**Product**
A servo motor for a light industrial robot's wrist, with holding brake, position feedback and a toothed pulley on its shaft.

**Who needs it and why**
- A robot-parts brand sells it online as a boxed spare and supplies arm builders.
- Spares travel singly by parcel. Blows on the shaft cause returns, so warnings must be in sight on unpacking. The brand prints its own text.

**Ratings**
- 1.27 N m continuous at 3,000 rpm; 3.82 N m peak.
- With the supply off, hold at least 1.5 times rated torque.
- Pulley load: 180 N across the shaft, 90 N along it.
- 20,000 running hours.

**Fits to**
- Wrist plate: 60 mm square pad, 34 mm pilot bore, four M5 screws on a 70 mm circle, driven from the wrist side. The plate is painted, 250 mm square.
- T5 belt, up to 16 mm wide, on 37 teeth, running 13 to 29 mm in front of the plate's motor face. The driven pulley has the belt flanges.
- Controller: three phases from a 320 V DC link; brake output 24 V ±10%, 0.8 A; resolver input 7 V, 10 kHz; PT1000 input.
- Arm loom: six-way and two-way plugs at 4.2 mm pitch, eight-way at 3 mm. They lie toward the pulley end, and need 200 mm of lead for power and brake, 120 mm for feedback.

**Limits**
- At most 185 mm behind the plate.
- Room of 70 mm square round the body; on one side up to 45 mm from the shaft axis.
- At most 2.5 kg.

**Environment**
- Under the arm cover, in air up to 40 °C, with belt dust and grease mist. No washdown.

**Business**
- 6,000 a year.
- Factory cost: 260 euros at most.
- The maker has machining, sheet metal, welding, winding and assembly shops. Regular suppliers cover forgings, castings, extrusions, plastics, rubber, powder metal, pressings, heat treatment, coatings, circuit boards and catalogue parts.

# The design

**What the belt and the wrist ask**

Rated power is 1.27 N m × 314 rad/s = 399 W. The pitch radius of 37 T5 teeth is 29.44 mm, so peak torque pulls the belt with 3,820 / 29.44 = 130 N. The 180 N side load acts 21 mm in front of the flange. The brake must hold 1.5 × 1.27 = 1.9 N m without current.

**Three machines in one 60 mm body**

Motor, brake and resolver share one shaft.

| Choice | Taken | Alternative | Why it loses |
|---|---|---|---|
| Order along the shaft | stator, brake, rear bearing, resolver | brake behind the rear bearing | the shaft would overhang that bearing by about 57 mm instead of 28, with the resolver on its end |
| Stator core | star of 12 joined teeth, yoke pushed over | one-piece slotted core | wire must be laid through a 31 mm bore, and the needle's lane costs copper |
| Body | die casting with flange and bearing seat | extruded tube with front plate | one more joint, pilot and screw set between flange and stator |
| Brake | closed by springs | closed by permanent magnets | their pull falls with heat, and this housing runs hot |

**Torque from a 54 mm stator**

A 60 mm body leaves 3 mm of wall round a 54 mm seat. The stack is 55 mm long and the bore 31 mm. Rated torque then needs a gap shear of 1,270 / (2π × 15.3² × 55) = 0.016 N/mm², and peak three times that.

Each tooth carries 46 turns of 0.56 mm wire. At an estimated 2.8 A the wire carries 2.8 / 0.246 = 11 A/mm². That is high for a closed motor, so filled epoxy leads the heat to the housing wall.

The rotor has eight poles in two rows of magnets under a 0.2 mm aramid band, with a running gap of 0.4 mm. Twelve slots and eight poles cog every 15°. The rows stand 7.5° apart, so their main cogging terms oppose each other.

The yoke is shrunk in, 0.05 to 0.15 mm tight.

**Carrying the belt pull**

The bearings' middles are 116.5 mm apart, and the belt load sits 33 mm ahead of the front one. The front bearing takes 180 × 149.5 / 116.5 = 231 N, the rear 51 N. A 6003 in front is fixed both ways and takes the 90 N; a 6000 floats at the rear against a wave washer. The washer's 40 N adds to a forward pull, so the front bearing's equivalent load is up to about 0.56 × 231 + 2 × 130 = 389 N. With a 6.0 kN rating that gives about 20,000 h at 3,000 rpm.

The bearing keeper is also the 34 mm nose and holds the lip seal. The nose is turned to h7, at most 0.025 mm under 34 mm and never over, since an oversize one would not enter the plate's bore. Its flange stays 0.35 mm off the housing, so its three screws clamp the bearing's outer ring.

The pulley sits on a 14 mm shaft end with a 5 mm key. At peak the key's flank bears 3,820 / 7 = 546 N on 7 × 2 mm, or 39 MPa.

**Holding without current**

Six springs, each squeezed 4.3 mm at 7.96 N/mm, give 205 N. They press the armature on a friction disc, and the disc on a fixed plate. With two faces, friction of 0.3 and a mean radius of 17.9 mm, the hold is 2 × 205 × 0.3 × 0.0179 = 2.2 N m. Grease on the lining could let the wrist sink onto someone, so before release the springs must press with 270 N, which at friction 0.2 still holds 2 × 270 × 0.2 × 0.0179 = 1.93 N m. That is barely enough and 0.2 is a guess, so friction on a greased lining must be measured before the spring force is settled. Whether the hot coil opens these springs at 21.6 V has to be worked out, and may cost a stronger coil.

Three ground spacers guide the armature and set its 0.2 mm gap. The coil takes 14 W cold, 0.58 A at 24 V. Less power would leave less pull against the springs when the coil is hot.

**Getting three phases past a brake**

Loose wires would have to be fed blind past the armature while the housings close. Instead, a ring board joins the coils, and a moulded post with three pins stands on it. The post passes through a channel in the brake and a window in the rear housing. The thermistor is a stiff probe that enters from the rear.

Both leads leave a cap on the top flat toward the pulley end, where the loom is. Resin in the cap holds the wires, so a pull on a lead does not reach the four latching plugs inside. The lead sleeves sit on a housing that may come near 130 °C, which is 5 °C too hot for a 125 °C grade. So they are of a 150 °C grade, like the wires in them, which may cost more.

**Pieces and processes for 6,000 a year**

The cost aim decides for dies and moulds for the housings, the core sheets, the pulley, the brake hub and the plastic pieces.

| Pieces | Material | Process and its demands |
|---|---|---|
| Main and rear housings | aluminium A380 | die cast; drafted cores, stock on turned faces |
| Star, yoke and rotor sheets | M400-50A, 0.5 mm | stamped in one die: the rotor's out of the star's waste, the star's out of the yoke's |
| Shaft | steel C45 | turned, milled; seal track hardened, seats ground in one holding |
| Pulley, brake hub | sintered steel | teeth pressed along the axis; no undercuts |
| Bobbins, phase post | PPS-GF40 | moulded, over pins where needed |
| Magnet body | mild steel S235 | turned, milled |
| Armature, fixed plate | steel DC01 | stamped, ground; rubbing faces unplated |
| Friction disc | phenolic lining | hot pressed, faced, broached |
| Keeper; balance rings | aluminium 6061; brass | turned |
| Spacers, pulley washer | free-cutting steel | turned |
| Rear cover; resolver clamps | aluminium 5052; 301 spring steel | stamped |
| Outlet cap; its seal | PBT-GF30; FKM | moulded |
| Ring board; brake springs; phase pins | FR4; spring steel; brass | etched; coiled; cut from wire |
| Liners, labels; cover gasket | PET film; silicone foam | die cut |

Bearings, resolver, magnets, brake coil, plugs, lip seal, O-rings and screws are bought. Bearings and inner plugs are chosen for 150 °C.

**Closing it, zeroing it, opening it again**

1. Shrink the wound stator into the hot housing and pot it. Slide in the front bearing.
2. Build rotor, brake and rear housing as one unit on the shaft, with the brake's splines engaged in view.
3. Lower that unit through the stator. Press the shaft into the front bearing, whose inner ring rests on an anvil, so no force passes through the balls.
4. Fit circlip and keeper, then thermistor and resolver. Turn the resolver to zero and clamp it.
5. Add the bench-tested harness, cover, pulley and labels.

Harness and resolver are reached by taking off the rear cover. The 58 mm pulley must come off before the nose can enter a closed 34 mm pilot bore. One M5 screw frees it, and that screw needs fresh thread locker.

**Check against the brief**

| Target | Verdict |
|---|---|
| 1.27 and 3.82 N m at 3,000 rpm | to be tested |
| Hold 1.9 N m | met by calculation on a clean lining: 2.2 N m at friction 0.3; missed on a greasy one: 1.47 N m if friction fell to 0.2. It needs stronger springs, sized by the friction measured there |
| 180 N and 90 N on the pulley | met: about 20 MPa bending behind the shaft's collar, 60 MPa if the notches there triple it, against a fatigue strength of about 280 MPa for C45; 231 N on the front bearing, which bears 3.25 kN at rest |
| 20,000 h | to be tested: bearing fatigue works out at about 20,000 h under constant full load, with no margin; grease life near 130 °C must be worked out from the bearing maker's chart before release, and seal life is open |
| 40 °C air, painted plate | to be tested; estimates are under 145 °C for the winding and under 130 °C for the housing |
| Dust and grease mist | to be tested; seals at nose, seam, cover and outlet |
| 185 mm behind the plate | met: 165.1 mm over the cover screws |
| 70 mm square, 45 mm on one side | met: 60.2 mm over the labels; the cap reaches 38 mm; the leads, drawn loose, must be laid within the room |
| 2.5 kg | design mass 2.1 kg; the pieces add up to an estimated 2.3 kg; to be weighed |
| Plate, belt and plugs | met in nominal sizes: M5 on a 70 mm circle, 37 teeth 13 to 29 mm ahead of the flange, six and two ways at 4.2 mm, eight at 3 mm; the nose is h7 for the 34 mm bore |
| Leads of 200 and 120 mm | met: about 245 and 145 mm to the plugs |
| 320 V link, resolver and PT1000 inputs | resolver (7 V, 10 kHz) and PT1000 probe match; the voltage for peak torque at 3,000 rpm has to be worked out from the winding's inductance |
| Brake opens on 24 V ±10%, 0.8 A | 0.58 A at 24 V with the present coil and 0.64 A at 26.4 V, under 0.8 A; opening the stronger springs when hot at 21.6 V to be tested |
| Warnings in sight | met: a blank label against shaft blows is on each of the four flats, so that one shows however the motor lies; a single one would be hidden under a motor that lies on it. Blank warning labels are on three sides |
| 6,000 a year | the processes suit it, but capacity isn't shown: 12 × 6,000 = 72,000 coils a year and the assembly hours must be set against what the shops can do |
| 260 euros | not costed: suppliers' prices and shop hours must be added up before release; served by the cast housings, the shared lamination die and the sintered pulley and hub |

Weak spots:
- On a bright plate in still air the winding may overheat, so the controller must cut the current by the thermistor.
- The braked shaft can still turn about 0.9°, through play in splines and spacers.
- About 90 K of common warming uses up the smallest yoke fit. Then the resin must hold the stator. Peak torque shears the rear resin's 11 mm long bond to the wall with 3,820 / (2π × 27.5² × 11) = 0.07 MPa; that bond must be proved hot, after heat cycles, before release.

The stronger brake springs, and the coil that they may need, are not in the model yet: it still has the 205 N springs and the present coil.

design.py (build123d, millimetres) builds the pieces and their assembly, and ends with product, the parts list, where each made piece names the folder of its shop programs. Its other words: bodies: what moves as one, the first standing still; joins: how the copies of a body hold; joints: a tree, each at 0 in the pose drawn; after: joints that move first; stops: copies that meet at the end of a range; springs: their two ends; cables: drawn only; order: each copy with the way it comes from, and how far; show: about six seconds of the product at work; stands: false if it is held, hung or bolted down; mounted: what a wall, door or bench holds; part_of: the larger machine; in_place: wound, tied or threaded where it sits; yearly: how many are made in a year; spec: the ratings, loads, sizes and flows of such a product; drives: what moves each axis; tolerances: datums, sizes and fits that matter, by piece. Part 1 of 3:

FILE: design.py
"""Wrist servo motor with holding brake, resolver and toothed pulley.

Pieces are built along z, the shaft, which runs from the flange face to the rear; y is up.
A name that ends in _AT is a distance behind the flange face.
Turned profiles are lists of (diameter, z) or (diameter, z, chamfer); cast ones end in a corner radius instead.
"""

import functools
import math

from build123d import *


# Body
SIDE = 60
RECESS = 20  # from the axis to the walls of the corner recesses
RECESS_LEAN = 3  # degrees
RECESS_ROOT_R = 5.5
RECESS_LIP_R = 5
FLANGE_T = 7
FLANGE_CORNER = 5
FLANGE_BLEND = 0.8
LOBE = (25.6, 15.2)  # the middle of the thick wall beside each recess
LOBE_PIN_D = 4  # the pin that cores it out
FLANGE_PCD = 70  # 60 mm servo flange
FLANGE_THREAD = 5
NOSE_D = 34
NOSE_H = 3
SEAM_AT = 124
REAR_L = 37
STOCK = 0.5  # left on cast faces that are machined
GATE_STOCK = 0.8  # the same on the face that carries the gate
RIB_ROOT = 0.6
LEAD = 0.5  # lead-in chamfer
EDGE = 0.3  # small chamfer
PILOT_PLAY = 0.04
CLEAR_M3 = 3.4
CLEAR_M25 = 2.9
SINK = 2.24  # head of an ISO 10642 screw, in diameters

# Front bearing 6003, lip seal and keeper
SEAL_BORE = 28
SEAL_W = 7
SEAL_SEAT_AT = 4.3
SEAL_SHOULDER = 26
SEAL_TRACK = 16.9  # within the h11 that DIN 3760 gives a 17 mm seal, and the bearing slides over it
JOURNAL_AT = 4.7
FRONT_BEARING = (17, 35, 10)  # bore, outside, width
FRONT_JOURNAL_D = FRONT_BEARING[0] + 0.005  # the middle of k5
FRONT_BEARING_AT = 7
FRONT_SHOULDER_AT = FRONT_BEARING_AT + FRONT_BEARING[2]
FRONT_SHOULDER_T = 2
BEARING_RELIEF = 30.5  # shoulder and keeper touch only the outer ring
KEEPER_D = 51.6
KEEPER_AT = 0.2
KEEPER_T = 3
KEEPER_NIP = 0.35  # under its flange, so that the screws clamp even a bearing that is 0.12 narrow
KEEPER_RECESS = (KEEPER_D + 0.4, KEEPER_AT + KEEPER_T + KEEPER_NIP)
KEEPER_SPIGOT_D = FRONT_BEARING[1] - 0.02
KEEPER_R = 21.4
KEEPER_ANGLES = (90, 210, 330)
KEEPER_RIB_AT = 16
KEEPER_O_RING_AT = 5.2
O_RING_CORD = 1.5
O_RING_GROOVE = (1.2, 2)  # deep under the bore, wide
CIRCLIP_GROOVE = (16.2, 1.1)  # DIN 471, 17 x 1

# Stator: 12 slots; places on a tooth are x along it and y to its side
SLOTS = 12
STATOR_D = 54
STATOR_BORE = 31
STACK_AT = 27
SHEET = 0.5
SHEETS = 110
STACK_L = SHEETS * SHEET
SHRINK_FIT = 0.09
YOKE_FIT = (-0.04, 0.04)
STATOR_SEAT_FIT = (-0.02, 0)
TOOTH_W = 4
TOOTH_ROOT = 16.5
SLOT_BACK = 24
TOOTH_SHOULDER = 24.5
TOOTH_TIP = 25.4
TOOTH_DOME_R = 3
BRIDGE = 0.5
BOND = 0.03  # glue line
COIL_ANGLES = [(180 + 360 / SLOTS * k) % 360 for k in range(SLOTS)]
WIRE_D = 0.56
LINER_T = 0.2
LINER_LAP = 2.5
LINER_OVER = 2.5  # beyond each end of the stack
LINER_X = (TOOTH_ROOT + BOND, SLOT_BACK - BOND)
LINER_Y = TOOTH_W / 2 + 0.05
COIL_X = (LINER_X[0] + LINER_T, LINER_X[1] - LINER_T)
BOBBIN_WINDOW = STACK_L + 0.5  # between the two ends of a bobbin
BOBBIN_MIDDLE = STACK_AT - BOND + BOBBIN_WINDOW / 2  # it seats on the front sheet
CROWN_R = 1  # the wire's bend
CROWN_H = LINER_OVER + CROWN_R
BOBBIN_FLANGE = (15.7, COIL_X[0], 7.8, 6)  # from x, to x, wide, high
BOBBIN_POST = (COIL_X[1], 24.7, 2.8, 7.6)
TERMINAL_BLOCK = (COIL_X[1], 26.2, 7.4, 5.5)
COIL_PIN = (0.8, 7.5)
COIL_END = (25, 2.5)  # where a coil's two pins stand
BOARD_AT = BOBBIN_MIDDLE + BOBBIN_WINDOW / 2 + BOBBIN_POST[3]
BOARD_T = 1.6
BOARD_D = 53.2
BOARD_BORE = 32
PIN_PLAY = 0.2  # in the board's holes
POTTING_AT = BOARD_AT + BOARD_T + 1.5

# Phase post, thermistor and the plugs under the rear cover, each of which latches on a D-shaped tongue of its own size
TONGUE_AT = 145.5
TONGUE_L = 3.5
TONGUE_LEAD = (0.25, 0.8)  # chamfer at its end: across, along
BARB = (0.4, 2)  # high, from the tongue's end to its catch
INNER_PLUG_L = 7  # behind the tongue
INNER_PLUG_WALL = 0.8
PHASE_TONGUE = (3, 3, 9, 3, 1)  # pins, pitch, wide, thick, pin's diameter
BRAKE_TONGUE = (2, 2.5, 5.5, 3, 0.6)
THERMISTOR_TONGUE = (2, 1.25, 3.2, 2.2, 0.4)
RESOLVER_TONGUE = (6, 1.25, 8.2, 2.2, 0.4)
PHASE_SPOT = (21.9, COIL_ANGLES[1])  # from the axis, degrees
BRAKE_SPOT = (21.9, 294)
THERMISTOR_SPOT = (21.9, 315)
RESOLVER_SPOT = (19.6, 30)
PIN_OUT = 4
PIN_CHAMFER = 0.2
PHASE_WINDOW = (22.2, 11, 5)  # in the shield: from the axis, long, wide
PROBE_D = 3.2
PROBE_AT = 87.3  # its tip lies between the end turns of two coils
PROBE_HOLE = 4

# Rotor: 8 poles in two rows
POLES = 8
SKEW = 7.5  # degrees between the rows
CORE_D = 24.2
CORE_BORE = 14.06
CORE_KEY = (3, 1.2)  # keyway in the shaft: wide, deep
MAGNET_T = 2.8
MAGNET_EDGE = 2.1
MAGNET_ARC = 41  # degrees
MAGNET_L = STACK_L / 2
ROTOR_D = CORE_D + 2 * MAGNET_T
BAND_T = 0.2
BALANCE_T = 3
BALANCE_D = ROTOR_D - 2 * BOND

# Shaft; its end is that of a 60 mm servo motor: 14 mm, key 5 x 5 to DIN 6885, M5
SHAFT_D = 14
SHAFT_FROM = -23.3
SHAFT_TO = 160.2
SLIP = 0.02  # under pulley, brake hub and resolver
COLLAR_D = 21
HUB_SEAT_D = 12
PULLEY_KEY = (5, 12, 3, 2.3)  # wide, long, depth in the shaft, depth in the hub
PULLEY_KEY_AT = -16.3
HUB_KEY = (4, 10, 2.5, 1.8)
RESOLVER_KEY = (2, 8, 1.2, 1)
END_THREAD = (5, 9)
NUT_THREAD = (6, 0.75)

# Pulley for a T5 belt: 5 mm pitch, to DIN 7721
TEETH = 37
PULLEY_D = 58.05
PULLEY_W = 16
PULLEY_AT = -29
GROOVE = (1.5, 1.95, 50)  # wide at the root, deep, degrees between the flanks
GROOVE_ROOT_R = 0.4
GROOVE_TIP_R = 0.6
PULLEY_PHASE = 87.5  # degrees to the middle of a groove
PULLEY_HUB_D = 26
PULLEY_L = 19.5
PULLEY_DISH = (46, 5.2)  # washer and screw lie in it: across, deep
WASHER_D = 20
WASHER_T = 5
WASHER_HOLE = 5.5
WASHER_AT = PULLEY_AT + PULLEY_DISH[1] - WASHER_T

# Rear housing, measured from the seam
SPIGOT_D = 55
SPIGOT_L = 5
O_RING_Z = -2.6
BRAKE_SEAT_Z = -0.5
REAR_BEARING = (10, 26, 8)  # 6000
REAR_JOURNAL_D = REAR_BEARING[0] + 0.004  # the middle of k5
REAR_SEAT_D = REAR_BEARING[1] + 0.02  # the outer ring slides as the shaft warms
REAR_BEARING_Z = 0.5
WAVE_H = 1.4
SHIELD_Z = REAR_BEARING_Z + REAR_BEARING[2] + WAVE_H
SHIELD_T = 3
TIE = (25.75, 15.2)  # the four M2.5 screws that join the housings
TIE_POCKET = 5
TIE_SEAL = (2.6, 4.8, 0.5)  # copper ring under each head
DOWEL = (15, -26)
DOWEL_SLIP = (2.1, 4)  # its hole in the rear housing: diameter, depth
OUTLET_SLOT = (14, 10, 24.5)  # wide, long, middle
OUTLET_CORNER = 3
OUTLET_DEPTH = 5.5
GASKET_T = 0.5
COVER_COLLAR = 0.35  # the cover stands on collars round its holes, which set the gasket's squeeze
COVER_AT = SEAM_AT + REAR_L + COVER_COLLAR
COVER_T = 1.2
COVER_SCREW = (15, 26)

# Brake
BRAKE_D = 50
BRAKE_PLAY = 0.15
BRAKE_BORE = 13
BRAKE_L = 19
BRAKE_AT = SEAM_AT + BRAKE_SEAT_Z - BRAKE_L  # its pole face
BRAKE_GROOVE = (25, 38, 15)  # for the coil: inside, outside, deep
BRAKE_R = 22  # screws, spacers and springs stand in the outer pole
BRAKE_SCREW_ANGLES = (15, 135, 255)
SPACER_ANGLES = (45, 165, 285)
CHANNEL = (12, 20, 3)  # for the phase post: wide, floor, corner
COIL_OUTLET = (17.3, 345)  # from the axis, degrees
COIL_OUTLET_D = 3
BRAKE_GAP = 0.2
ARMATURE_T = 3.8
ARMATURE_PLAY = 0.1  # of its slots on the spacers
DISC_T = 3.5
DISC_TOLERANCE = 0.02  # on its thickness, which sets the air gap with the ground spacers and armature
DISC_D = 38.6
DISC_RELIEF = (33, 0.2)  # it rubs only outside this diameter; depth
DISC_BOSS = (28, 2)  # lengthens its teeth
SPLINE_PLAY = 0.06  # on each flank
SPLINE_RELIEF = 0.2  # at tip and root
PLATE_T = 2.8
PLATE_D = 39
PLATE_BORE = 29.5
PLATE_EAR_R = 4.4
PLATE_HOLE = 2.7
PLATE_SINK = SINK * 2.5
ARMATURE_AT = BRAKE_AT - BRAKE_GAP - ARMATURE_T
DISC_AT = ARMATURE_AT - DISC_T
PLATE_AT = DISC_AT - PLATE_T
SPACER_D = 4.5
SPACER_BORE = 2.7
SPACER_EDGE = 0.2
SPACER_L = BRAKE_AT - DISC_AT
SPRINGS = 6
SPRING_POCKET = (4.3, 16.5)
SPRING_D = 4
SPRING_WIRE = 0.8
SPRING_COILS = 16
SPRING_FREE = 21  # all six give 205 N, which holds 2.2 N m at the lining's least friction
SPRING_L = SPRING_POCKET[1] + BRAKE_GAP
HUB_TEETH = 18
HUB_ROOT_R = 10
HUB_TIP_R = 11.5
HUB_FLANK = (1.15, 0.6)  # half a tooth at root and tip
HUB_NECK = (19.4, 7)
HUB_L = 12
HUB_LEAD = (1, 0.5)  # chamfer on the ends of the teeth: across, along
HUB_AT = ARMATURE_AT - 0.6 - HUB_L

# Resolver, size 15
RESOLVER_D = 37
RESOLVER_BODY_D = 34
RESOLVER_FLANGE_T = 3
RESOLVER_L = 16
RESOLVER_BORE = 8
RESOLVER_Z = 13.5
RESOLVER_AT = SEAM_AT + RESOLVER_Z
CLAMP_AT = RESOLVER_AT + RESOLVER_FLANGE_T
CLAMP_R = 21.6
CLAMP_D = 8.4
CLAMP_T = 1.2
CLAMP_RELIEF = (49.2, 0.5)  # the clamps bridge it, from a ledge to the resolver's flange: across, deep
CLAMP_ANGLES = (0, 180)
TAG_ANGLES = (270, 118)  # earth, screens
SHIM = (6, 12, 1)  # DIN 988
LOCK_WASHER = (3.1, 5.6, 1)  # DIN 7980

# Cable outlet
CAP_W = 28.6
CAP_L = 22.5
CAP_H = 8
CAP_AT = 135.5
CAP_WALL = 1.6
CAP_ROOF = 1.2
CAP_SCREW = (11.8, 13.1)  # to each side, behind the cap's front
CAP_RECESS_R = 3.5
CAP_HEAD_H = 4.3
CAP_STOP_R = 2.1  # feet round the screws, which set the seal's squeeze
OUTLET_SEAL_T = 1
OUTLET_SQUEEZE = 0.2
SADDLE = (17.6, 1.5, 10)  # wide, long, degrees of its sides
SADDLE_SQUEEZE = (0.1, 0.5)  # the cap's notch is that much narrower a side, and lower
LEAD_D = 5.6
POWER_BORE = 4.3
FEEDBACK_BORE = 3.4
LEAD_SEAT = 5  # cap and saddle squeeze the sleeves onto their wires
LEAD_X = 4.4
LEAD_H = 3.9
LEAD_Y = SIDE / 2 + LEAD_H
LEAD_END = 5  # behind the cap's front
FERRULE = (5.1, 5.7, 3.2)  # as crimped: bore, outside, long
RESIN_L = 8  # the cap is filled this far from its front
POWER_WIRE, BRAKE_WIRE, SIGNAL_WIRE, DRAIN_WIRE = 1.3, 1.1, 0.9, 0.6
LANE = (21.9, 158)  # the wires run round under the cover, the power lead's one way (1) and the feedback lead's the other (-1): from the axis, behind the flange
WIRE_BOND = (5.6, 8)  # silicone round the wires there: across, degrees along them
WIRE_BOND_ANGLES = (5, 168, 245)
LEAD_IN_CAP = [CAP_AT + y for y in (LEAD_END, 3, 1, -1.5)]
POWER_PATH = [*[(-LEAD_X, LEAD_Y, z) for z in LEAD_IN_CAP], (-6, 34, 126), (-10, 34, 116), (-17.5, 34, 100.5), (-27, 34, 86), (-36.3, 34, 70.5),
              (-42.5, 34, 52.5), (-46, 34, 30.5), (-49, 34, 8.5), (-52, 33, -16), (-54.5, 31, -38), (-58.5, 29, -54), (-65.5, 27, -65.5)]
FEEDBACK_PATH = [*[(LEAD_X, LEAD_Y, z) for z in LEAD_IN_CAP], (4.8, 37, 123.7), (5, 45, 111.5), (5, 54.5, 97.5), (5, 64, 83.5), (5, 70.5, 71),
                 (5.5, 75.5, 58.5), (8, 76.4, 43.3), (12.7, 70.6, 30.7)]
POWER_PLUG = (3, 2, 4.2, 23, 0.3)  # places across, rows, pitch, length, step to the shroud
BRAKE_PLUG = (2, 1, 4.2, 24, 1)
FEEDBACK_PLUG = (4, 2, 3, 16, 0.1)
POWER_PLUG_PLACE = Plane((-81.5, 2.7, -81.7), x_dir=(1, 0, -0.15), z_dir=(-0.1, -0.75, -0.66))
BRAKE_PLUG_PLACE = Plane((-80.5, 13.2, -87.5), x_dir=(-0.3, 0.65, -0.65), z_dir=(0, -0.7, -0.7))
FEEDBACK_PLUG_PLACE = Plane((12.3, 56, 6.3), x_dir=(-1, 0, -0.1), z_dir=(0.07, -0.7, -0.7))
POWER_BRANCH = (3.9, 4.5, 8, -1.2, 14)  # bore, outside, long, over the lead's middle, droop in degrees
BRAKE_BRANCH = (2.5, 3, 6, 2.7, -3)

# Labels, left blank
LABEL_T = 0.1
WARNING = (20.5, 18, 27.5)  # wide, long, behind the flange face
STRIKE = (23, 21.5, 6)
RATING = (25.5, 53, 68.3)


def polar(r, angle):
    return r * math.cos(math.radians(angle)), r * math.sin(math.radians(angle))


def turned(corners, angle):
    """The corners of an outline, turned about the origin."""
    c, s = polar(1, angle)
    return [(x * c - y * s, x * s + y * c, *rest) for x, y, *rest in corners]


def repeated(corners, count):
    return [p for k in range(count) for p in turned(corners, 360 / count * k)]


def mirrored(corners):
    """Corners above the x axis, led in by their mirror images below it."""
    return [(x, -y, *rest) for x, y, *rest in reversed(corners) if y] + list(corners)


def four(x, y):
    return [(x, y), (-x, y), (-x, -y), (x, -y)]


def spot(place):
    """A place (radius, degrees) round the shaft; its x points outward."""
    return Rot(0, 0, place[1]) * Pos(place[0], 0)


def bend(before, corner, after):
    """Where the rounding of a corner starts, passes and ends; a sharp corner is one point."""
    here = Vector(corner[:2])
    if len(corner) == 2:
        return [here]
    a, b = ((Vector(p[:2]) - here).normalized() for p in (before, after))
    half, radius = math.radians(a.get_angle(b)) / 2, corner[2]
    return [here + a * (radius / math.tan(half)), here + (a + b).normalized() * (radius / math.sin(half) - radius), here + b * (radius / math.tan(half))]


def outline(corners, plane=Plane.XY):
    """A face from corners (x, y) or (x, y, radius)."""
    bends = [bend(corners[k - 1], corner, corners[(k + 1) % len(corners)]) for k, corner in enumerate(corners)]
    edges = []
    for last, points in zip([bends[-1], *bends], bends):
        edges.append(Edge.make_line(last[-1], points[0]))
        if len(points) > 1:
            edges.append(Edge.make_three_point_arc(*points))
    face = Face(Wire(edges))
    return plane * (face if face.normal_at().Z > 0 else -face)


def chamfered(profile):
    """A turned profile with each chamfer written out as two points."""
    points = []
    for k, (d, z, *chamfer) in enumerate(profile):
        if not chamfer:
            points.append((d, z))
            continue
        for other in (profile[k - 1], profile[(k + 1) % len(profile)]):
            share = chamfer[0] / math.hypot((other[0] - d) / 2, other[1] - z)
            points.append((d + (other[0] - d) * share, z + (other[1] - z) * share))
    return points


def turned_section(profile):
    return outline([(d / 2, z) for d, z in chamfered(profile)], Plane.XZ)


def cast_section(profile):
    return outline([(d / 2, *rest) for d, *rest in profile], Plane.XZ)


def ring_profile(bore, outside, width, chamfer):
    return [(bore, 0, chamfer), (outside, 0, chamfer), (outside, width, chamfer), (bore, width, chamfer)]


UP = (Align.CENTER, Align.CENTER, Align.MIN)
DOWN = (Align.CENTER, Align.CENTER, Align.MAX)
TOP = Plane((0, SIDE / 2, 0), x_dir=(-1, 0, 0), z_dir=(0, 1, 0))  # the upper flat; its y runs to the rear
LIP = RECESS - (SIDE / 2 - RECESS) * math.tan(math.radians(RECESS_LEAN))
BODY_OUTLINE = repeated([(SIDE / 2, LIP, RECESS_LIP_R), (RECESS, RECESS, RECESS_ROOT_R), (LIP, SIDE / 2, RECESS_LIP_R)], 4)
FLANGE_OUTLINE = repeated(mirrored([(SIDE / 2, SIDE / 2 - FLANGE_CORNER)]), 4)
FLANGE_HOLES = [polar(FLANGE_PCD / 2, 45 + 90 * k) for k in range(4)]
LOBE_HOLES = repeated(mirrored([LOBE]), 4)
FLANGE_SINKS = [(FLANGE_HOLES, FLANGE_THREAD / 2 + EDGE), (LOBE_HOLES, LOBE_PIN_D / 2 + EDGE)]  # 90 degree countersinks in the flange face: places, depth to the point
KEEPER_HOLES = [polar(KEEPER_R, a) for a in KEEPER_ANGLES]
BRAKE_HOLES = [polar(BRAKE_R, a) for a in BRAKE_SCREW_ANGLES]
SPACER_HOLES = [polar(BRAKE_R, a) for a in SPACER_ANGLES]
SPRING_HOLES = [polar(BRAKE_R, 360 / SPRINGS * k) for k in range(SPRINGS)]
CLAMP_HOLES = [polar(CLAMP_R, a) for a in CLAMP_ANGLES]
TAG_HOLES = [polar(CLAMP_R, a) for a in TAG_ANGLES]
CAP_HOLES = [(side * CAP_SCREW[0], CAP_SCREW[1]) for side in (1, -1)]


def tapped(d, depth, drill, drilled):
    """Section of a blind tapped hole that runs from z = 0 toward -z."""
    return turned_section([(0, 0), (d, 0), (d, -depth), (drill, -depth), (drill, -drilled), (0, -drilled - 0.3 * drill)])


@functools.cache
def tapped_hole(*sizes):
    with BuildPart() as hole:
        revolve(tapped(*sizes), Axis.Z)
    return hole.part


def sunk_hole(d, hole, length):
    """For an ISO 10642 screw that enters at z = 0."""
    with BuildPart() as room:
        revolve(turned_section([(0, 0), (SINK * d, 0), (hole, (SINK * d - hole) / 2), (hole, length), (0, length)]), Axis.Z)
    return room.part


# Thread, its depth, tap drill, its depth
M25_HOLE = (2.5, 7.5, 2.05, 8.5)
KEEPER_HOLE = (3, 6, 2.5, 7)
CAP_HOLE = (2, 4.5, 1.6, 5.2)
SPACER_HOLE = (2.5, 6.2, 2.05, 7.2)
END_HOLE = (*END_THREAD, 4.2, 11)
DOWEL_HOLE = (2, 6, 1.8, 7)


# ---------------------------------------------------------------- housings

MAIN_FRONT_BORE = [(SIDE * 1.4, 0), (KEEPER_RECESS[0], 0, EDGE), KEEPER_RECESS, (FRONT_BEARING[1], KEEPER_RECESS[1], LEAD), (FRONT_BEARING[1], FRONT_SHOULDER_AT),
                   (BEARING_RELIEF, FRONT_SHOULDER_AT), (BEARING_RELIEF, FRONT_SHOULDER_AT + FRONT_SHOULDER_T + 1)]
MAIN_BORE = [(SIDE * 1.4, SEAM_AT), (SPIGOT_D, SEAM_AT, LEAD), (SPIGOT_D, STACK_AT + STACK_L + 3), (STATOR_D, STACK_AT + STACK_L + 1), (STATOR_D, STACK_AT), (STATOR_D - 3, STACK_AT)]


def rib_roots(core):
    """The edges of a core that form the inside corners along ribs and bosses."""
    flanks = [face for face in core.faces() if face.geom_type not in (GeomType.CONE, GeomType.TORUS) and abs(face.normal_at().Z) < 0.2]
    return [edge for face in flanks for edge in face.edges() if not edge.is_interior]


@functools.cache
def main_skin():
    """The outside of the main housing as it leaves the die."""
    with BuildPart() as skin:
        # The ears thin toward their tips so that the slides come free
        revolve(cast_section([(0, -GATE_STOCK), (90, -GATE_STOCK), (90, FLANGE_T - 0.45), (56, FLANGE_T + 0.3), (0, FLANGE_T + 0.3)]), Axis.Z)
        extrude(outline(BODY_OUTLINE), SEAM_AT + STOCK)
        fillet([e for e in skin.edges() if FLANGE_T < e.center().Z < FLANGE_T + 1], FLANGE_BLEND)
        extrude(outline(FLANGE_OUTLINE, Plane.XY.offset(-2)), SEAM_AT + 5, mode=Mode.INTERSECT)
    return skin.part


@functools.cache
def main_cores():
    """The rooms that the front and the rear core leave."""
    end, hub, floor = SEAM_AT + STOCK, FRONT_SHOULDER_AT + FRONT_SHOULDER_T, KEEPER_RECESS[1] + 2.7
    recess, shoulder = KEEPER_RECESS[1] - STOCK, FRONT_SHOULDER_AT - STOCK
    with BuildPart() as front:
        revolve(cast_section([(0, -GATE_STOCK), (51.4, -GATE_STOCK), (51, recess, 0.8), (34.4, recess), (33.5, shoulder, 0.8), (29.9, shoulder), (29.6, hub), (0, hub)]), Axis.Z)
        with Locations(*[(x, y, -GATE_STOCK - 0.5) for x, y in LOBE_HOLES]):
            Cone(LOBE_PIN_D / 2, 1.5, FLANGE_T + 3, align=UP)  # pins that core out the heavy corners of the flange
    with BuildPart() as rear:
        revolve(cast_section([(0, hub), (40.6, hub), (41.6, floor, 1), (51.6, floor, 1), (54.3, end), (0, end)]), Axis.Z)
        with BuildSketch(Plane.XY.offset(KEEPER_RIB_AT)):
            with PolarLocations(KEEPER_R + 2, 3, KEEPER_ANGLES[0]):
                Rectangle(8.5, 5.5)
        extrude(amount=floor - KEEPER_RIB_AT - 0.5, taper=-2.5, mode=Mode.SUBTRACT)  # ribs for the keeper's screws
        fillet(rib_roots(rear.part), RIB_ROOT)
    return front.part, rear.part


def make_main_housing():
    with BuildPart() as housing:
        add(main_skin())
        add(main_cores(), mode=Mode.SUBTRACT)
        revolve(turned_section([*MAIN_FRONT_BORE, (0, MAIN_FRONT_BORE[-1][1]), (0, -10), (SIDE * 1.4, -10)]), Axis.Z, mode=Mode.SUBTRACT)
        revolve(turned_section([*MAIN_BORE, (0, STACK_AT), (0, SEAM_AT + 5), (SIDE * 1.4, SEAM_AT + 5)]), Axis.Z, mode=Mode.SUBTRACT)
        with Locations(*FLANGE_HOLES):
            Cylinder(FLANGE_THREAD / 2, FLANGE_T + 1, align=UP, mode=Mode.SUBTRACT)
        chamfer(housing.faces().filter_by(Plane.XY).sort_by(Axis.Z)[0].outer_wire().edges(), EDGE)  # the flange's rim is broken for the hand
        for places, depth in FLANGE_SINKS:
            with Locations(*places):
                Cone(depth, 0, depth, align=UP, mode=Mode.SUBTRACT)
        with Locations(*[Pos(x, y, KEEPER_RECESS[1]) * Rot(180, 0, 0) for x, y in KEEPER_HOLES]):
            add(tapped_hole(*KEEPER_HOLE), mode=Mode.SUBTRACT)
        with Locations(*[(x, y, SEAM_AT) for x, y in four(*TIE)]):
            add(tapped_hole(*M25_HOLE), mode=Mode.SUBTRACT)
        with Locations((*DOWEL, SEAM_AT)):
            add(tapped_hole(*DOWEL_HOLE), mode=Mode.SUBTRACT)
    return housing.part


REAR_SPIGOT = [(SIDE * 1.4, 0), (SPIGOT_D - PILOT_PLAY, 0), (SPIGOT_D - PILOT_PLAY, -SPIGOT_L, LEAD), (BRAKE_D, -SPIGOT_L)]
REAR_FRONT_BORE = [(BRAKE_D + 3, -SPIGOT_L), (BRAKE_D, -SPIGOT_L, 0.3), (BRAKE_D, BRAKE_SEAT_Z), (REAR_SEAT_D, BRAKE_SEAT_Z, LEAD), (REAR_SEAT_D, SHIELD_Z), (20, SHIELD_Z),
                   (20, SHIELD_Z + SHIELD_T + 0.5)]
CLAMP_Z = RESOLVER_Z + RESOLVER_FLANGE_T
RELIEF_Z = CLAMP_Z - CLAMP_RELIEF[1]
REAR_BACK_BORE = [(51.8, CLAMP_Z + 1), (51.8, CLAMP_Z), (CLAMP_RELIEF[0], CLAMP_Z), (CLAMP_RELIEF[0], RELIEF_Z), (RESOLVER_D, RELIEF_Z, EDGE), (RESOLVER_D, RESOLVER_Z),
                  (RESOLVER_BODY_D - 1, RESOLVER_Z)]


def o_ring_groove(bore, z):
    """Floor, from and to of the groove in a spigot that enters that bore."""
    deep, wide = O_RING_GROOVE
    return bore - 2 * deep, z - wide / 2, z + wide / 2


def groove_section(floor, start, end):
    return turned_section([(floor, start), (SIDE, start), (SIDE, end), (floor, end)])


@functools.cache
def rear_skin():
    """The outside of the rear housing as it leaves the die."""
    with BuildPart() as skin:
        extrude(outline(BODY_OUTLINE, Plane.XY.offset(-GATE_STOCK)), GATE_STOCK + REAR_L + STOCK)
        with Locations((0, 0, -GATE_STOCK)):
            Cone(SPIGOT_D / 2 + 0.35, SPIGOT_D / 2 + 0.6, SPIGOT_L + STOCK - GATE_STOCK, align=DOWN)
    return skin.part


@functools.cache
def rear_cores():
    """The rooms that the front and the rear core leave."""
    start, seat, back, end = -SPIGOT_L - STOCK, BRAKE_SEAT_Z - STOCK, SHIELD_Z + SHIELD_T, REAR_L + STOCK
    ledge, rim = RESOLVER_Z + STOCK, CLAMP_Z + STOCK
    with BuildPart() as front:
        revolve(cast_section([(0, start), (49.5, start), (48, SHIELD_Z, 0.8), (32, SHIELD_Z, 0.8), (30.8, seat), (25.4, seat), (24.3, SHIELD_Z - STOCK, 0.8), (19.3, SHIELD_Z - STOCK),
                              (18.8, back), (0, back)]), Axis.Z)
        with BuildSketch(Plane.XY.offset(seat)):
            with Locations(*[Rot(0, 0, a) * Pos(20, 0) for a in BRAKE_SCREW_ANGLES]):
                Rectangle(11, 5.6)
        extrude(amount=SHIELD_Z - seat + 0.5, taper=-3, mode=Mode.SUBTRACT)  # ribs for the brake's screws
        fillet(rib_roots(front.part), RIB_ROOT)
    with BuildPart() as rear:
        revolve(cast_section([(0, back), (33.4, back, 0.8), (33.7, ledge), (36.2, ledge), (36.5, rim), (40.8, rim), (41.3, back, 0.8), (52, back, 0.8), (53.6, end), (0, end)]), Axis.Z)
        with BuildSketch(Plane.XY.offset(rim)):
            with Locations(*[Rot(0, 0, a) * Pos(23.5, 0) for a in (*CLAMP_ANGLES, *TAG_ANGLES)]):
                Rectangle(8, 6)
        extrude(amount=back - rim - 0.5, taper=-4, mode=Mode.SUBTRACT)  # bosses for the clamps and the tags
        fillet(rib_roots(rear.part), RIB_ROOT)
        with BuildSketch(Plane.XY.offset(back + STOCK)):
            add(tie_pockets(TIE_POCKET - 1.8))
        extrude(amount=end - back - STOCK, taper=-1.9)
    return front.part, rear.part


def tie_pockets(width):
    """Pockets for the heads of the tie screws, open to the middle."""
    with BuildSketch() as pockets:
        for x, y in four(*TIE):
            with Locations((0.9 * x, 0.9 * y)):
                SlotCenterToCenter(0.2 * math.hypot(x, y), width, rotation=math.degrees(math.atan2(y, x)))
    return pockets.sketch


def make_rear_housing():
    with BuildPart() as housing:
        add(rear_skin())
        add(rear_cores(), mode=Mode.SUBTRACT)
        revolve(turned_section([*REAR_SPIGOT, (BRAKE_D, -10), (SIDE * 1.4, -10)]), Axis.Z, mode=Mode.SUBTRACT)
        revolve(turned_section([*REAR_FRONT_BORE, (0, REAR_FRONT_BORE[-1][1]), (0, -10), (BRAKE_D + 3, -10)]), Axis.Z, mode=Mode.SUBTRACT)
        revolve(turned_section([*REAR_BACK_BORE, (RESOLVER_BODY_D - 1, REAR_BACK_BORE[0][1])]), Axis.Z, mode=Mode.SUBTRACT)
        revolve(groove_section(*o_ring_groove(SPIGOT_D, O_RING_Z)), Axis.Z, mode=Mode.SUBTRACT)
        split(bisect_by=Plane.XY.offset(REAR_L), keep=Keep.BOTTOM)
        with BuildSketch(Plane.XY.offset(SHIELD_Z + SHIELD_T)):
            add(tie_pockets(TIE_POCKET))
        extrude(amount=REAR_L, mode=Mode.SUBTRACT)
        with Locations(*four(*TIE)):
            Cylinder(CLEAR_M25 / 2, REAR_L, align=UP, mode=Mode.SUBTRACT)
        with BuildSketch(Plane.XY.offset(SHIELD_Z - 1)):
            with Locations(*CLAMP_HOLES, *TAG_HOLES):
                Circle(1.5)
            with Locations(polar(*THERMISTOR_SPOT), polar(*BRAKE_SPOT)):
                Circle(PROBE_HOLE / 2)
            with Locations(spot((PHASE_WINDOW[0], PHASE_SPOT[1]))):
                SlotOverall(*PHASE_WINDOW[1:], rotation=90)
        extrude(amount=10, mode=Mode.SUBTRACT)
        with Locations(*[Pos(x, y, BRAKE_SEAT_Z) * Rot(180, 0, 0) for x, y in BRAKE_HOLES]):
            add(tapped_hole(*M25_HOLE), mode=Mode.SUBTRACT)
        with Locations(Pos(*DOWEL) * Rot(180, 0, 0)):
            Cylinder(DOWEL_SLIP[0] / 2, DOWEL_SLIP[1], align=DOWN, mode=Mode.SUBTRACT)
        with Locations(*[(x, y, REAR_L) for x, y in four(*COVER_SCREW)]):
            add(tapped_hole(*M25_HOLE), mode=Mode.SUBTRACT)
        with Locations(*[TOP * Pos(x, CAP_AT - SEAM_AT + y) for x, y in CAP_HOLES]):
            add(tapped_hole(*CAP_HOLE), mode=Mode.SUBTRACT)
        with BuildSketch(TOP):
            with Locations((0, OUTLET_SLOT[2])):
                RectangleRounded(*OUTLET_SLOT[:2], OUTLET_CORNER)
        extrude(amount=-OUTLET_DEPTH, mode=Mode.SUBTRACT)
    return housing.part


def make_rear_cover():
    with BuildPart() as cover:
        with BuildSketch():
            add(outline(BODY_OUTLINE))
            with Locations(*four(*COVER_SCREW)):
                Circle(CLEAR_M25 / 2, mode=Mode.SUBTRACT)
        extrude(amount=COVER_T)
        with BuildSketch():
            with Locations(*four(*COVER_SCREW)):
                Circle((CLEAR_M25 + COVER_T) / 2)
                Circle(CLEAR_M25 / 2, mode=Mode.SUBTRACT)
        extrude(amount=-COVER_COLLAR)
    return cover.part


def make_cover_gasket():
    with BuildPart() as gasket:
        with BuildSketch():
            add(outline(BODY_OUTLINE))
            Circle(25, mode=Mode.SUBTRACT)
            with Locations(*four(*COVER_SCREW)):
                Circle((CLEAR_M25 + COVER_T) / 2 + 0.1, mode=Mode.SUBTRACT)
        extrude(amount=GASKET_T)
    return gasket.part


def eared_plate(d, bore, ear_at, ear_r, angles):
    """A ring with round ears."""
    with BuildSketch() as plate:
        Circle(d / 2)
        with Locations(*[Rot(0, 0, a) * Pos(ear_at / 2, 0) for a in angles]):
            SlotCenterToCenter(ear_at, 2 * ear_r)
        fillet([v for v in plate.vertices() if abs(math.hypot(v.X, v.Y) - d / 2) < 0.01 and abs(v.Y) > 0.01], 2)
        Circle(bore / 2, mode=Mode.SUBTRACT)
    return plate.sketch


KEEPER_PROFILE = [(SEAL_BORE, -NOSE_H, LEAD), (NOSE_D, -NOSE_H, LEAD), (NOSE_D, KEEPER_AT), (KEEPER_D, KEEPER_AT, EDGE), (KEEPER_D, KEEPER_AT + KEEPER_T),
                  (KEEPER_SPIGOT_D, KEEPER_AT + KEEPER_T), (KEEPER_SPIGOT_D, FRONT_BEARING_AT, EDGE), (BEARING_RELIEF, FRONT_BEARING_AT), (BEARING_RELIEF, FRONT_BEARING_AT - 0.5),
                  (SEAL_SHOULDER, FRONT_BEARING_AT - 0.5), (SEAL_SHOULDER, SEAL_SEAT_AT), (SEAL_BORE, SEAL_SEAT_AT)]


def make_bearing_keeper():
    """It is the nose that centres the motor, carries the lip seal and clamps the front bearing."""
    with BuildPart() as keeper:
        revolve(turned_section(KEEPER_PROFILE), Axis.Z)
        revolve(groove_section(*o_ring_groove(FRONT_BEARING[1], KEEPER_O_RING_AT)), Axis.Z, mode=Mode.SUBTRACT)
        with Locations(*[(x, y, KEEPER_AT) for x, y in KEEPER_HOLES]):
            add(sunk_hole(3, CLEAR_M3, KEEPER_T), mode=Mode.SUBTRACT)
    return keeper.part


# ---------------------------------------------------------------- cable outlet: z up from the housing, y to the rear

def cap_outline(inset):
    x, front, rear = CAP_W / 2 - inset, inset, CAP_L - inset
    return [(-x, front, 1.5 - inset / 2), (x, front, 1.5 - inset / 2), (x, rear, 4.5 - 1.5 * inset), (-x, rear, 4.5 - 1.5 * inset)]


def lead_seats(d):
    """Both leads, where they pass the cap's front wall."""
    with BuildPart() as seats:
        with BuildSketch(Plane.XZ.offset(1)):
            with Locations((LEAD_X, LEAD_H), (-LEAD_X, LEAD_H)):
                Circle(d / 2)
        extrude(amount=-CAP_WALL - 1.5)
    return seats.part


def saddle_section(narrower, top):
    """Its sides slope, so that the cap wedges down on them."""
    lean = math.tan(math.radians(SADDLE[2]))
    half = lambda z: SADDLE[0] / 2 - narrower - lean * (z - OUTLET_SEAL_T)
    return outline([(-half(CAP_FOOT), CAP_FOOT), (half(CAP_FOOT), CAP_FOOT), (half(top), top, 0.4), (-half(top), top, 0.4)], Plane.XZ)


def screw_bays(width):
    """Round the cap's screws, open to the sides."""
    with BuildSketch() as bays:
        with Locations(*[(math.copysign(abs(x) + 2, x), y) for x, y in CAP_HOLES]):
            SlotCenterToCenter(4, width)
    return bays.sketch


CAP_FOOT = OUTLET_SEAL_T - OUTLET_SQUEEZE


@functools.cache
def cap_skin():
    with BuildPart() as skin:
        extrude(outline(cap_outline(0), Plane.XY.offset(CAP_FOOT)), CAP_H - CAP_FOOT, taper=1.5)
        with BuildSketch(Plane.XY.offset(CAP_HEAD_H)):
            add(screw_bays(2 * CAP_RECESS_R - 0.2))
        extrude(amount=CAP_H, taper=-1.5, mode=Mode.SUBTRACT)
        lips = [e for e in skin.edges() if abs(abs(e.center().X) - CAP_W / 2) < 0.5 and abs(e.center().Y - CAP_SCREW[1]) < CAP_RECESS_R + 0.5]
        fillet([e for e in lips if CAP_HEAD_H + 1 < e.center().Z < CAP_H - 1], 1.2)
        fillet(skin.faces().sort_by(Axis.Z)[-1].edges(), 1)
        with BuildSketch():
            add(screw_bays(2 * CAP_STOP_R))
            add(outline(cap_outline(0)), mode=Mode.INTERSECT)
        extrude(amount=CAP_FOOT)
    return skin.part


@functools.cache
def cap_room():
    """What the core takes out of the cap."""
    with BuildPart() as room:
        extrude(outline(cap_outline(CAP_WALL), Plane.XY.offset(CAP_FOOT)), CAP_H - CAP_ROOF - CAP_FOOT, taper=1.5)
        with BuildSketch(Plane.XY.offset(CAP_H)):
            add(screw_bays(2 * (CAP_RECESS_R + 1.4)))
        extrude(amount=-CAP_H, taper=1.5, mode=Mode.SUBTRACT)  # walls round the screws' recesses
        extrude(saddle_section(SADDLE_SQUEEZE[0], LEAD_H), CAP_WALL + 0.5, both=True)
        add(lead_seats(LEAD_SEAT))
        with Locations(*CAP_HOLES):
            Cone(1.25, 1.15, CAP_HEAD_H, align=UP)
    return room.part


def make_outlet_cap():
    with BuildPart() as cap:
        add(cap_skin())
        add(cap_room(), mode=Mode.SUBTRACT)
    return cap.part


def make_outlet_seal():
    with BuildPart() as seal:
        with BuildSketch():
            add(outline(cap_outline(0.1)))
            with Locations((0, SEAM_AT + OUTLET_SLOT[2] - CAP_AT)):
                RectangleRounded(OUTLET_SLOT[0] - 0.6, OUTLET_SLOT[1] - 0.6, OUTLET_CORNER - 0.3, mode=Mode.SUBTRACT)  # its lip keeps the wires off the metal
            add(screw_bays(2 * CAP_STOP_R + 0.4), mode=Mode.SUBTRACT)  # the screws lie outside the seal
        extrude(amount=OUTLET_SEAL_T)
        extrude(Pos(0, 0.1) * saddle_section(0, LEAD_H + SADDLE_SQUEEZE[1]), SADDLE[1], dir=(0, 1, 0))
        add(lead_seats(LEAD_SEAT), mode=Mode.SUBTRACT)
    return seal.part


# Where the wires lie in a lead, with x as the cap has it: three phases, earth, screen and the brake's pair; three resolver pairs and the thermistor's
POWER_STRANDS = [polar(1.45, 300), (0, 0), *[polar(1.45, a) for a in (180, 0, 240, 60, 120)]]
FEEDBACK_STRANDS = sorted([(0, 0), *[polar(1.15, 270 + 360 / 7 * k) for k in range(7)]], key=lambda strand: strand[1])
DRAIN_X = LEAD_X - (FERRULE[0] + FERRULE[1]) / 4


def make_outlet_potting():
    """Resin that shuts the mouths of both sleeves, and holds their ferrules and every wire."""
    with BuildPart() as resin:
        extrude(outline(cap_outline(CAP_WALL), Plane.XY.offset(CAP_FOOT)), CAP_H - CAP_ROOF - CAP_FOOT, taper=1.5)
        with Locations((0, 0, OUTLET_SEAL_T)):
            Box(CAP_W, RESIN_L, CAP_H, align=(Align.CENTER, Align.MIN, Align.MIN), mode=Mode.INTERSECT)
        with BuildSketch(Plane.XZ):
            with Locations((LEAD_X, LEAD_H), (-LEAD_X, LEAD_H)):
                Circle(FERRULE[1] / 2)
        extrude(amount=-LEAD_END, mode=Mode.SUBTRACT)
        with BuildSketch(Plane.XZ):
            for side, strands, d in ((1, POWER_STRANDS, POWER_WIRE), (-1, FEEDBACK_STRANDS, SIGNAL_WIRE)):
                with Locations(*[(side * LEAD_X + x, LEAD_H + z) for x, z in strands]):
                    Circle(d / 2)
                with Locations((side * DRAIN_X, LEAD_H)):
                    Circle(DRAIN_WIRE / 2)
        extrude(amount=-RESIN_L, mode=Mode.SUBTRACT)
    return resin.part


def make_wire_bond():
    """Silicone that sticks the wires to the rear housing's wall, clear of the turning nut."""
    (r, z), (d, arc) = LANE, WIRE_BOND
    with BuildPart() as bond:
        with BuildSketch(Plane.XZ):
            with Locations((r + d / 2, z - SEAM_AT)):
                SlotCenterToCenter(d, d)
            with Locations((r, z - SEAM_AT)):
                Circle(POWER_BORE / 2, mode=Mode.SUBTRACT)
        revolve(axis=Axis.Z, revolution_arc=arc)
        add(rear_cores()[1], mode=Mode.INTERSECT)
    return bond.part


# ---------------------------------------------------------------- plugs under the rear cover: x points outward, and z = 0 is the tongue's end

def tongue_section(sizes, play=0):
    *_, wide, thick, _ = sizes
    return outline(mirrored([(thick / 2 + play, wide / 2 + play, 0.3 + play), (-thick / 2 - play, wide / 2 + play, 0.45 * thick + play)]))


def plug_places(places, rows, pitch, *_):
    return [((k - (places - 1) / 2) * pitch, (r - (rows - 1) / 2) * pitch) for r in range(rows) for k in range(places)]


def pin_places(sizes):
    return [(0, y) for y, _ in plug_places(sizes[0], 1, sizes[1])]


def tongue(sizes, length):
    """With the barb for its plug's latch."""
    *_, wide, thick, _ = sizes
    (high, catch), (inset, lead) = BARB, TONGUE_LEAD
    with BuildPart() as piece:
        extrude(Pos(0, 0, -lead) * tongue_section(sizes), lead - length)
        loft([Pos(0, 0, -lead) * tongue_section(sizes), tongue_section(sizes, -inset)])
        extrude(outline([(0, -catch), (thick / 2 + high, -catch), (thick / 2 + high, 0.4 - catch), (thick / 2, -lead), (0, -lead)], Plane.XZ), wide / 6, both=True)
    return piece.part


def header(sizes, length):
    """The tongue of a bought socket, with its pins."""
    with BuildPart() as piece:
        add(tongue(sizes, length))
        with Locations(*pin_places(sizes)):
            Cylinder(sizes[4] / 2, PIN_OUT, align=UP)
    return piece.part


def inner_plug(sizes):
    """A crimp plug; the wires enter at its back."""
    _, pitch, wide, thick, pin = sizes
    wall, play, arm = INNER_PLUG_WALL, 0.05, wide / 3 + 1.4
    with BuildPart() as housing:
        with BuildSketch(Plane.XY.offset(-TONGUE_L)):
            RectangleRounded(thick + 2 * wall, wide + 2 * wall, 0.5)
        extrude(amount=TONGUE_L + INNER_PLUG_L)
        extrude(tongue_section(sizes, play), -TONGUE_L, mode=Mode.SUBTRACT)
        loft([Pos(0, 0, z - TONGUE_L) * tongue_section(sizes, play + EDGE - z) for z in (0, EDGE)], mode=Mode.SUBTRACT)  # lead-in
        with BuildSketch(Plane.XY.offset(-TONGUE_L)):
            with Locations((thick / 2 - 0.2, 0)):
                Rectangle(2 * wall, arm + 0.6, align=(Align.MIN, Align.CENTER))
            with Locations((thick / 2 + play, 0)):
                Rectangle(2 * wall, arm, align=(Align.MIN, Align.CENTER), mode=Mode.SUBTRACT)
        extrude(amount=2 * TONGUE_L, mode=Mode.SUBTRACT)  # slits that free the latch
        with Locations((0, 0, -BARB[1] - play)):
            Box(thick, wide / 3 + 0.2, BARB[1], align=(Align.MIN, Align.CENTER, Align.MIN), mode=Mode.SUBTRACT)  # its window
        with Locations(*pin_places(sizes)):
            Cylinder(pin / 2, INNER_PLUG_L, align=UP, mode=Mode.SUBTRACT)
        with Locations(*[(x, y, INNER_PLUG_L) for x, y in pin_places(sizes)]):
            Cylinder(min(0.4 * pitch, 0.8), 2, align=DOWN, mode=Mode.SUBTRACT)
    return housing.part


PHASE_PIN_L = TONGUE_AT + PIN_OUT - BOARD_AT


def make_phase_pin():
    pin = PHASE_TONGUE[4]
    return ring([(0, 0), (pin, 0, PIN_CHAMFER), (pin, PHASE_PIN_L, PIN_CHAMFER), (0, PHASE_PIN_L)])


def make_phase_post():
    """It stands on the ring board and leads the three phases past the brake."""
    with BuildPart() as post:
        add(tongue(PHASE_TONGUE, TONGUE_AT - BOARD_AT - BOARD_T))
        with Locations(*pin_places(PHASE_TONGUE)):
            Cylinder(PHASE_TONGUE[4] / 2, PHASE_PIN_L, align=DOWN, mode=Mode.SUBTRACT)
    return post.part


NECK = (PROBE_HOLE - 0.1, SEAM_AT + SHIELD_Z - TONGUE_AT, -TONGUE_L - 0.5)  # of what stands in the shield's holes: diameter, from, to


def make_brake_socket():
    d, start, end = NECK
    with BuildPart() as socket:
        revolve(turned_section([(0, start), (d, start, EDGE), (d, end), (0, end)]), Axis.Z)
        add(header(BRAKE_TONGUE, -end))
        with Locations((0.5, 0, start + SHIELD_T)):
            Box(1.6, d + 2, 1.5, align=UP)  # lugs that seat on the shield
    return socket.part


def make_thermistor():
    """A stiff, insulated probe with a socket for its head."""
    tip, (d, start, end) = PROBE_AT - TONGUE_AT, NECK
    with BuildPart() as probe:
        revolve(cast_section([(0, tip), (PROBE_D, tip, 1.4), (PROBE_D, start - 1), (d, start), (d, end), (0, end)]), Axis.Z)
        add(header(THERMISTOR_TONGUE, -end))
    return probe.part


# ---------------------------------------------------------------- stator: a tooth points along x

def tooth_tip(play):
    return mirrored([(TOOTH_TIP + play, 0, TOOTH_DOME_R), (TOOTH_SHOULDER + 0.6 * play, TOOTH_W / 2 + play, 0.25)])


HALF_PITCH = math.radians(180 / SLOTS)
STAR_OUTLINE = repeated([(TOOTH_ROOT, -TOOTH_W / 2), *tooth_tip(0), (TOOTH_ROOT, TOOTH_W / 2), (*polar(STATOR_BORE / 2 + BRIDGE, 180 / SLOTS), 0.3)], SLOTS)
YOKE_HOLE = repeated([(SLOT_BACK, -TOOTH_W / 2 - BOND), *[p[:2] if p[1] else p for p in tooth_tip(BOND)], (SLOT_BACK, TOOTH_W / 2 + BOND),
                      (SLOT_BACK, SLOT_BACK * math.tan(HALF_PITCH))], SLOTS)
YOKE_NOTCH = (STATOR_D / 2 + 0.5, 2)  # from the axis, diameter


def make_star_lamination():
    with BuildPart() as star:
        with BuildSketch():
            add(outline(STAR_OUTLINE))
            Circle(STATOR_BORE / 2, mode=Mode.SUBTRACT)
        extrude(amount=SHEET)
    return star.part

def make_yoke_lamination():
    with BuildPart() as yoke:
        with BuildSketch():
            Circle((STATOR_D + SHRINK_FIT) / 2)
            add(outline(YOKE_HOLE), mode=Mode.SUBTRACT)
            with Locations((0, YOKE_NOTCH[0])):
                Circle(YOKE_NOTCH[1] / 2, mode=Mode.SUBTRACT)  # the stacking and fitting tools clock the yoke by this notch
        extrude(amount=SHEET)
    return yoke.part


def half_slot(x, under):
    """The y at x that lies so far under the room which a coil has, up to the middle of its slot."""
    return x * math.tan(HALF_PITCH) - (BOND + under) / math.cos(HALF_PITCH)


def liner_line(depth):
    """Round one side of a coil, that deep in the film: lip, inner wall, tooth, yoke, and the flap that shuts over the lip."""
    near, far, low, radius = LINER_X[0] + depth, LINER_X[1] - depth, LINER_Y + depth, 2 * LINER_T - depth
    lip, flap, lapped = LINER_X[0] + LINER_LAP, LINER_X[0] + 2 * LINER_T, depth + LINER_T + 0.01
    return [(lip, half_slot(lip, lapped)), (near, half_slot(near, lapped), radius), (near, low, radius), (far, low, radius), (far, half_slot(far, depth), radius),
            (flap, half_slot(flap, depth))]


LINER_L = BOBBIN_WINDOW + 2 * LINER_OVER


def make_slot_liner():
    with BuildPart() as liner:
        extrude(outline([*liner_line(0), *reversed(liner_line(LINER_T))]), LINER_L / 2, both=True)
    return liner.part


@functools.cache
def bobbin_end(*uprights):
    """It stands on the end of a tooth at z = 0, holds two liners and carries the end turns."""
    crown = LINER_Y + LINER_T
    with BuildPart() as bobbin:
        extrude(outline([(-crown, 0), (crown, 0), (crown, CROWN_H, CROWN_R), (-crown, CROWN_H, CROWN_R)], Plane.YZ.offset(COIL_X[0] - 0.1)), COIL_X[1] - COIL_X[0] + 0.2)
        for near, far, wide, high in uprights:
            with BuildSketch(Plane.XY.offset(LINER_OVER)) as plan:
                with Locations((near, 0)):
                    Rectangle(far - near, wide, align=(Align.MIN, Align.CENTER))
            extrude(amount=high - LINER_OVER, taper=0.6)
            extrude(plan.sketch, -LINER_OVER)
        for side in (Align.MIN, Align.MAX):
            with Locations((LINER_X[0], LINER_Y if side == Align.MIN else -LINER_Y)):
                Box(LINER_X[1] - LINER_X[0], 5, LINER_OVER, align=(Align.MIN, side, Align.MIN), mode=Mode.SUBTRACT)  # seats for the liners
        with BuildSketch():
            with Locations((sum(COIL_X) / 2, 0)):
                RectangleRounded(COIL_X[1] - COIL_X[0] - 0.4, TOOTH_W - 1.8, 0.5)
        extrude(amount=LINER_OVER, taper=2, mode=Mode.SUBTRACT)  # cored out
    return bobbin.part


def make_front_bobbin():
    return bobbin_end(BOBBIN_FLANGE, BOBBIN_POST)


PIN_SEATS = [Pos(x, y, LINER_OVER) for x, y in mirrored([COIL_END])]


def make_rear_bobbin():
    with BuildPart() as bobbin:
        add(bobbin_end(BOBBIN_FLANGE, BOBBIN_POST, TERMINAL_BLOCK))
        with Locations(*PIN_SEATS):
            add(make_coil_pin(), mode=Mode.SUBTRACT)
    return bobbin.part


def make_coil_pin():
    return ring([(0, 0), (COIL_PIN[0], 0, 0.1), (*COIL_PIN, 0.1), (0, COIL_PIN[1])])


@functools.cache
def make_coil():
    """Its sides fill their liners, and its two ends are wrapped round the pins."""
    lip, *corners, _ = liner_line(LINER_T)
    past_lip = lip[0] + 0.6
    side = [(x, y - LINER_Y - LINER_T + CROWN_R, *radius) for x, y, *radius in [lip, *corners, (past_lip, half_slot(past_lip, LINER_T))]]
    half_w, half_l = LINER_Y + LINER_T - CROWN_R, BOBBIN_WINDOW / 2 + LINER_OVER
    wrap = BOBBIN_WINDOW / 2 + TERMINAL_BLOCK[3] + 0.2
    with BuildPart() as coil:
        for turn, (y, z) in zip((0, 90, 180, 270), ((half_w, half_l), (-half_w, half_l), (-half_w, -half_l), (half_w, -half_l))):
            section = Pos(0, y, z) * Rot(turn, 0, 0) * outline(side)
            revolve(section, Axis((0, y, z), (1, 0, 0)), 90)
            extrude(section, -2 * (half_w if turn % 180 else half_l))
        for x, y in mirrored([COIL_END]):
            with Locations((x, y, wrap)):
                add(tube(COIL_PIN[0] + 0.04, COIL_PIN[0] + 2 * WIRE_D + 0.1, 2 * WIRE_D + 0.1))
            with Locations(Plane((x - COIL_PIN[0], y, wrap + WIRE_D), z_dir=(-1, 0, 0))):
                Cylinder(WIRE_D / 2, 1, align=UP)
    return coil.part


COIL_HOLES = [p for a in COIL_ANGLES for p in turned(mirrored([COIL_END]), a)]
PHASE_HOLES = turned([(PHASE_SPOT[0], y) for _, y in pin_places(PHASE_TONGUE)], PHASE_SPOT[1])
BOARD_PROBE_HOLE = PROBE_D + 0.3


def make_ring_board():
    with BuildPart() as board:
        with BuildSketch():
            Circle(BOARD_D / 2)
            Circle(BOARD_BORE / 2, mode=Mode.SUBTRACT)
            for places, d in ((COIL_HOLES, COIL_PIN[0] + PIN_PLAY), (PHASE_HOLES, PHASE_TONGUE[4] + PIN_PLAY), ([polar(*THERMISTOR_SPOT)], BOARD_PROBE_HOLE)):
                with Locations(*places):
                    Circle(d / 2, mode=Mode.SUBTRACT)
        extrude(amount=BOARD_T)
    return board.part


def tooth_places(z, flip=False):
    return [Rot(0, 0, a) * Pos(0, 0, z) * Rot(180 * flip, 0, 0) for a in COIL_ANGLES]


FRONT_BOBBINS = tooth_places(BOBBIN_MIDDLE - BOBBIN_WINDOW / 2, flip=True)
REAR_BOBBINS = tooth_places(BOBBIN_MIDDLE + BOBBIN_WINDOW / 2)
PIN_PLACES = [place * seat for place in REAR_BOBBINS for seat in PIN_SEATS]


def potting_room(start, end, bobbin, places):
    """The main housing's inside between two z, outside the pouring mandrel, less the wound teeth. The resin also soaks the coils and fills the slots."""
    with BuildPart() as room:
        add(main_cores()[1])
        revolve(turned_section([*MAIN_BORE[1:], (0, STACK_AT), (0, SEAM_AT)]), Axis.Z)
        add(Pos(0, 0, start) * tube(STATOR_BORE, SIDE, end - start), mode=Mode.INTERSECT)
        with BuildSketch(Plane.XY.offset(BOBBIN_MIDDLE)):
            RegularPolygon(LINER_X[1], SLOTS, major_radius=False, rotation=180 / SLOTS)
        extrude(amount=LINER_L / 2, both=True, mode=Mode.SUBTRACT)
        with Locations(*places):
            add(bobbin, mode=Mode.SUBTRACT)
        with Locations(*tooth_places(BOBBIN_MIDDLE)):
            add(make_coil(), mode=Mode.SUBTRACT)
    return room.part


def make_front_potting():
    return potting_room(0, STACK_AT, make_front_bobbin(), FRONT_BOBBINS)


def make_rear_potting():
    with BuildPart() as potting:
        add(potting_room(STACK_AT + STACK_L, POTTING_AT, bobbin_end(BOBBIN_FLANGE, BOBBIN_POST, TERMINAL_BLOCK), REAR_BOBBINS))
        with Locations(*PIN_PLACES):
            Cylinder(COIL_PIN[0] / 2 + 0.04, COIL_PIN[1], align=UP, mode=Mode.SUBTRACT)
        add(Pos(0, 0, BOARD_AT) * tube(BOARD_BORE, BOARD_D, BOARD_T), mode=Mode.SUBTRACT)
        extrude(Pos(0, 0, POTTING_AT) * spot(PHASE_SPOT) * tongue_section(PHASE_TONGUE), BOARD_AT + BOARD_T - POTTING_AT, mode=Mode.SUBTRACT)
        with Locations(Pos(0, 0, PROBE_AT) * spot(THERMISTOR_SPOT)):
            add(ring([(0, 0), (0.6, 0), (PROBE_D - 0.9, 0.2), (PROBE_D + 0.1, 1), (PROBE_D + 0.1, 10), (0, 10)]), mode=Mode.SUBTRACT)  # well for the thermistor
    return potting.part


# ---------------------------------------------------------------- rotor

HUB_END_AT = PULLEY_AT + PULLEY_L
REAR_BEARING_AT = SEAM_AT + REAR_BEARING_Z
NUT_AT = RESOLVER_AT + RESOLVER_L
SHAFT_PROFILE = [
    (0, SHAFT_FROM), (SHAFT_D - SLIP, SHAFT_FROM, LEAD), (SHAFT_D - SLIP, HUB_END_AT), (SEAL_TRACK, HUB_END_AT, EDGE), (SEAL_TRACK, JOURNAL_AT - 0.3),
    (FRONT_JOURNAL_D, JOURNAL_AT), (FRONT_JOURNAL_D, FRONT_SHOULDER_AT),
    (COLLAR_D, FRONT_SHOULDER_AT, 0.3), (COLLAR_D, STACK_AT - BALANCE_T, 0.3), (SHAFT_D, STACK_AT - BALANCE_T), (SHAFT_D, HUB_AT, 0.3), (HUB_SEAT_D - SLIP, HUB_AT),
    (HUB_SEAT_D - SLIP, REAR_BEARING_AT, 0.3), (REAR_JOURNAL_D, REAR_BEARING_AT), (REAR_JOURNAL_D, RESOLVER_AT, 0.3), (RESOLVER_BORE - SLIP, RESOLVER_AT),
    (RESOLVER_BORE - SLIP, NUT_AT - 2, 0.3), (NUT_THREAD[0], NUT_AT - 2), (NUT_THREAD[0], SHAFT_TO, LEAD), (0, SHAFT_TO)]
SHAFT_GROOVES = [(CIRCLIP_GROOVE[0], FRONT_BEARING_AT - CIRCLIP_GROOVE[1], FRONT_BEARING_AT), (4.9, NUT_AT - 2, NUT_AT - 0.5)]  # floor, from, to
# Keyways along the top: wide, middle, long, floor
KEYWAYS = [(PULLEY_KEY[0], PULLEY_KEY_AT, PULLEY_KEY[1], SHAFT_D / 2 - PULLEY_KEY[2]),
           (CORE_KEY[0], (STACK_AT + HUB_AT) / 2, HUB_AT - STACK_AT + CORE_KEY[0], SHAFT_D / 2 - CORE_KEY[1] + 0.3),
           (HUB_KEY[0], HUB_AT + HUB_L / 2 + 0.5, HUB_KEY[1], HUB_SEAT_D / 2 - HUB_KEY[2]),
           (RESOLVER_KEY[0], RESOLVER_AT + RESOLVER_L / 2 - 1, RESOLVER_KEY[1], RESOLVER_BORE / 2 - RESOLVER_KEY[2])]
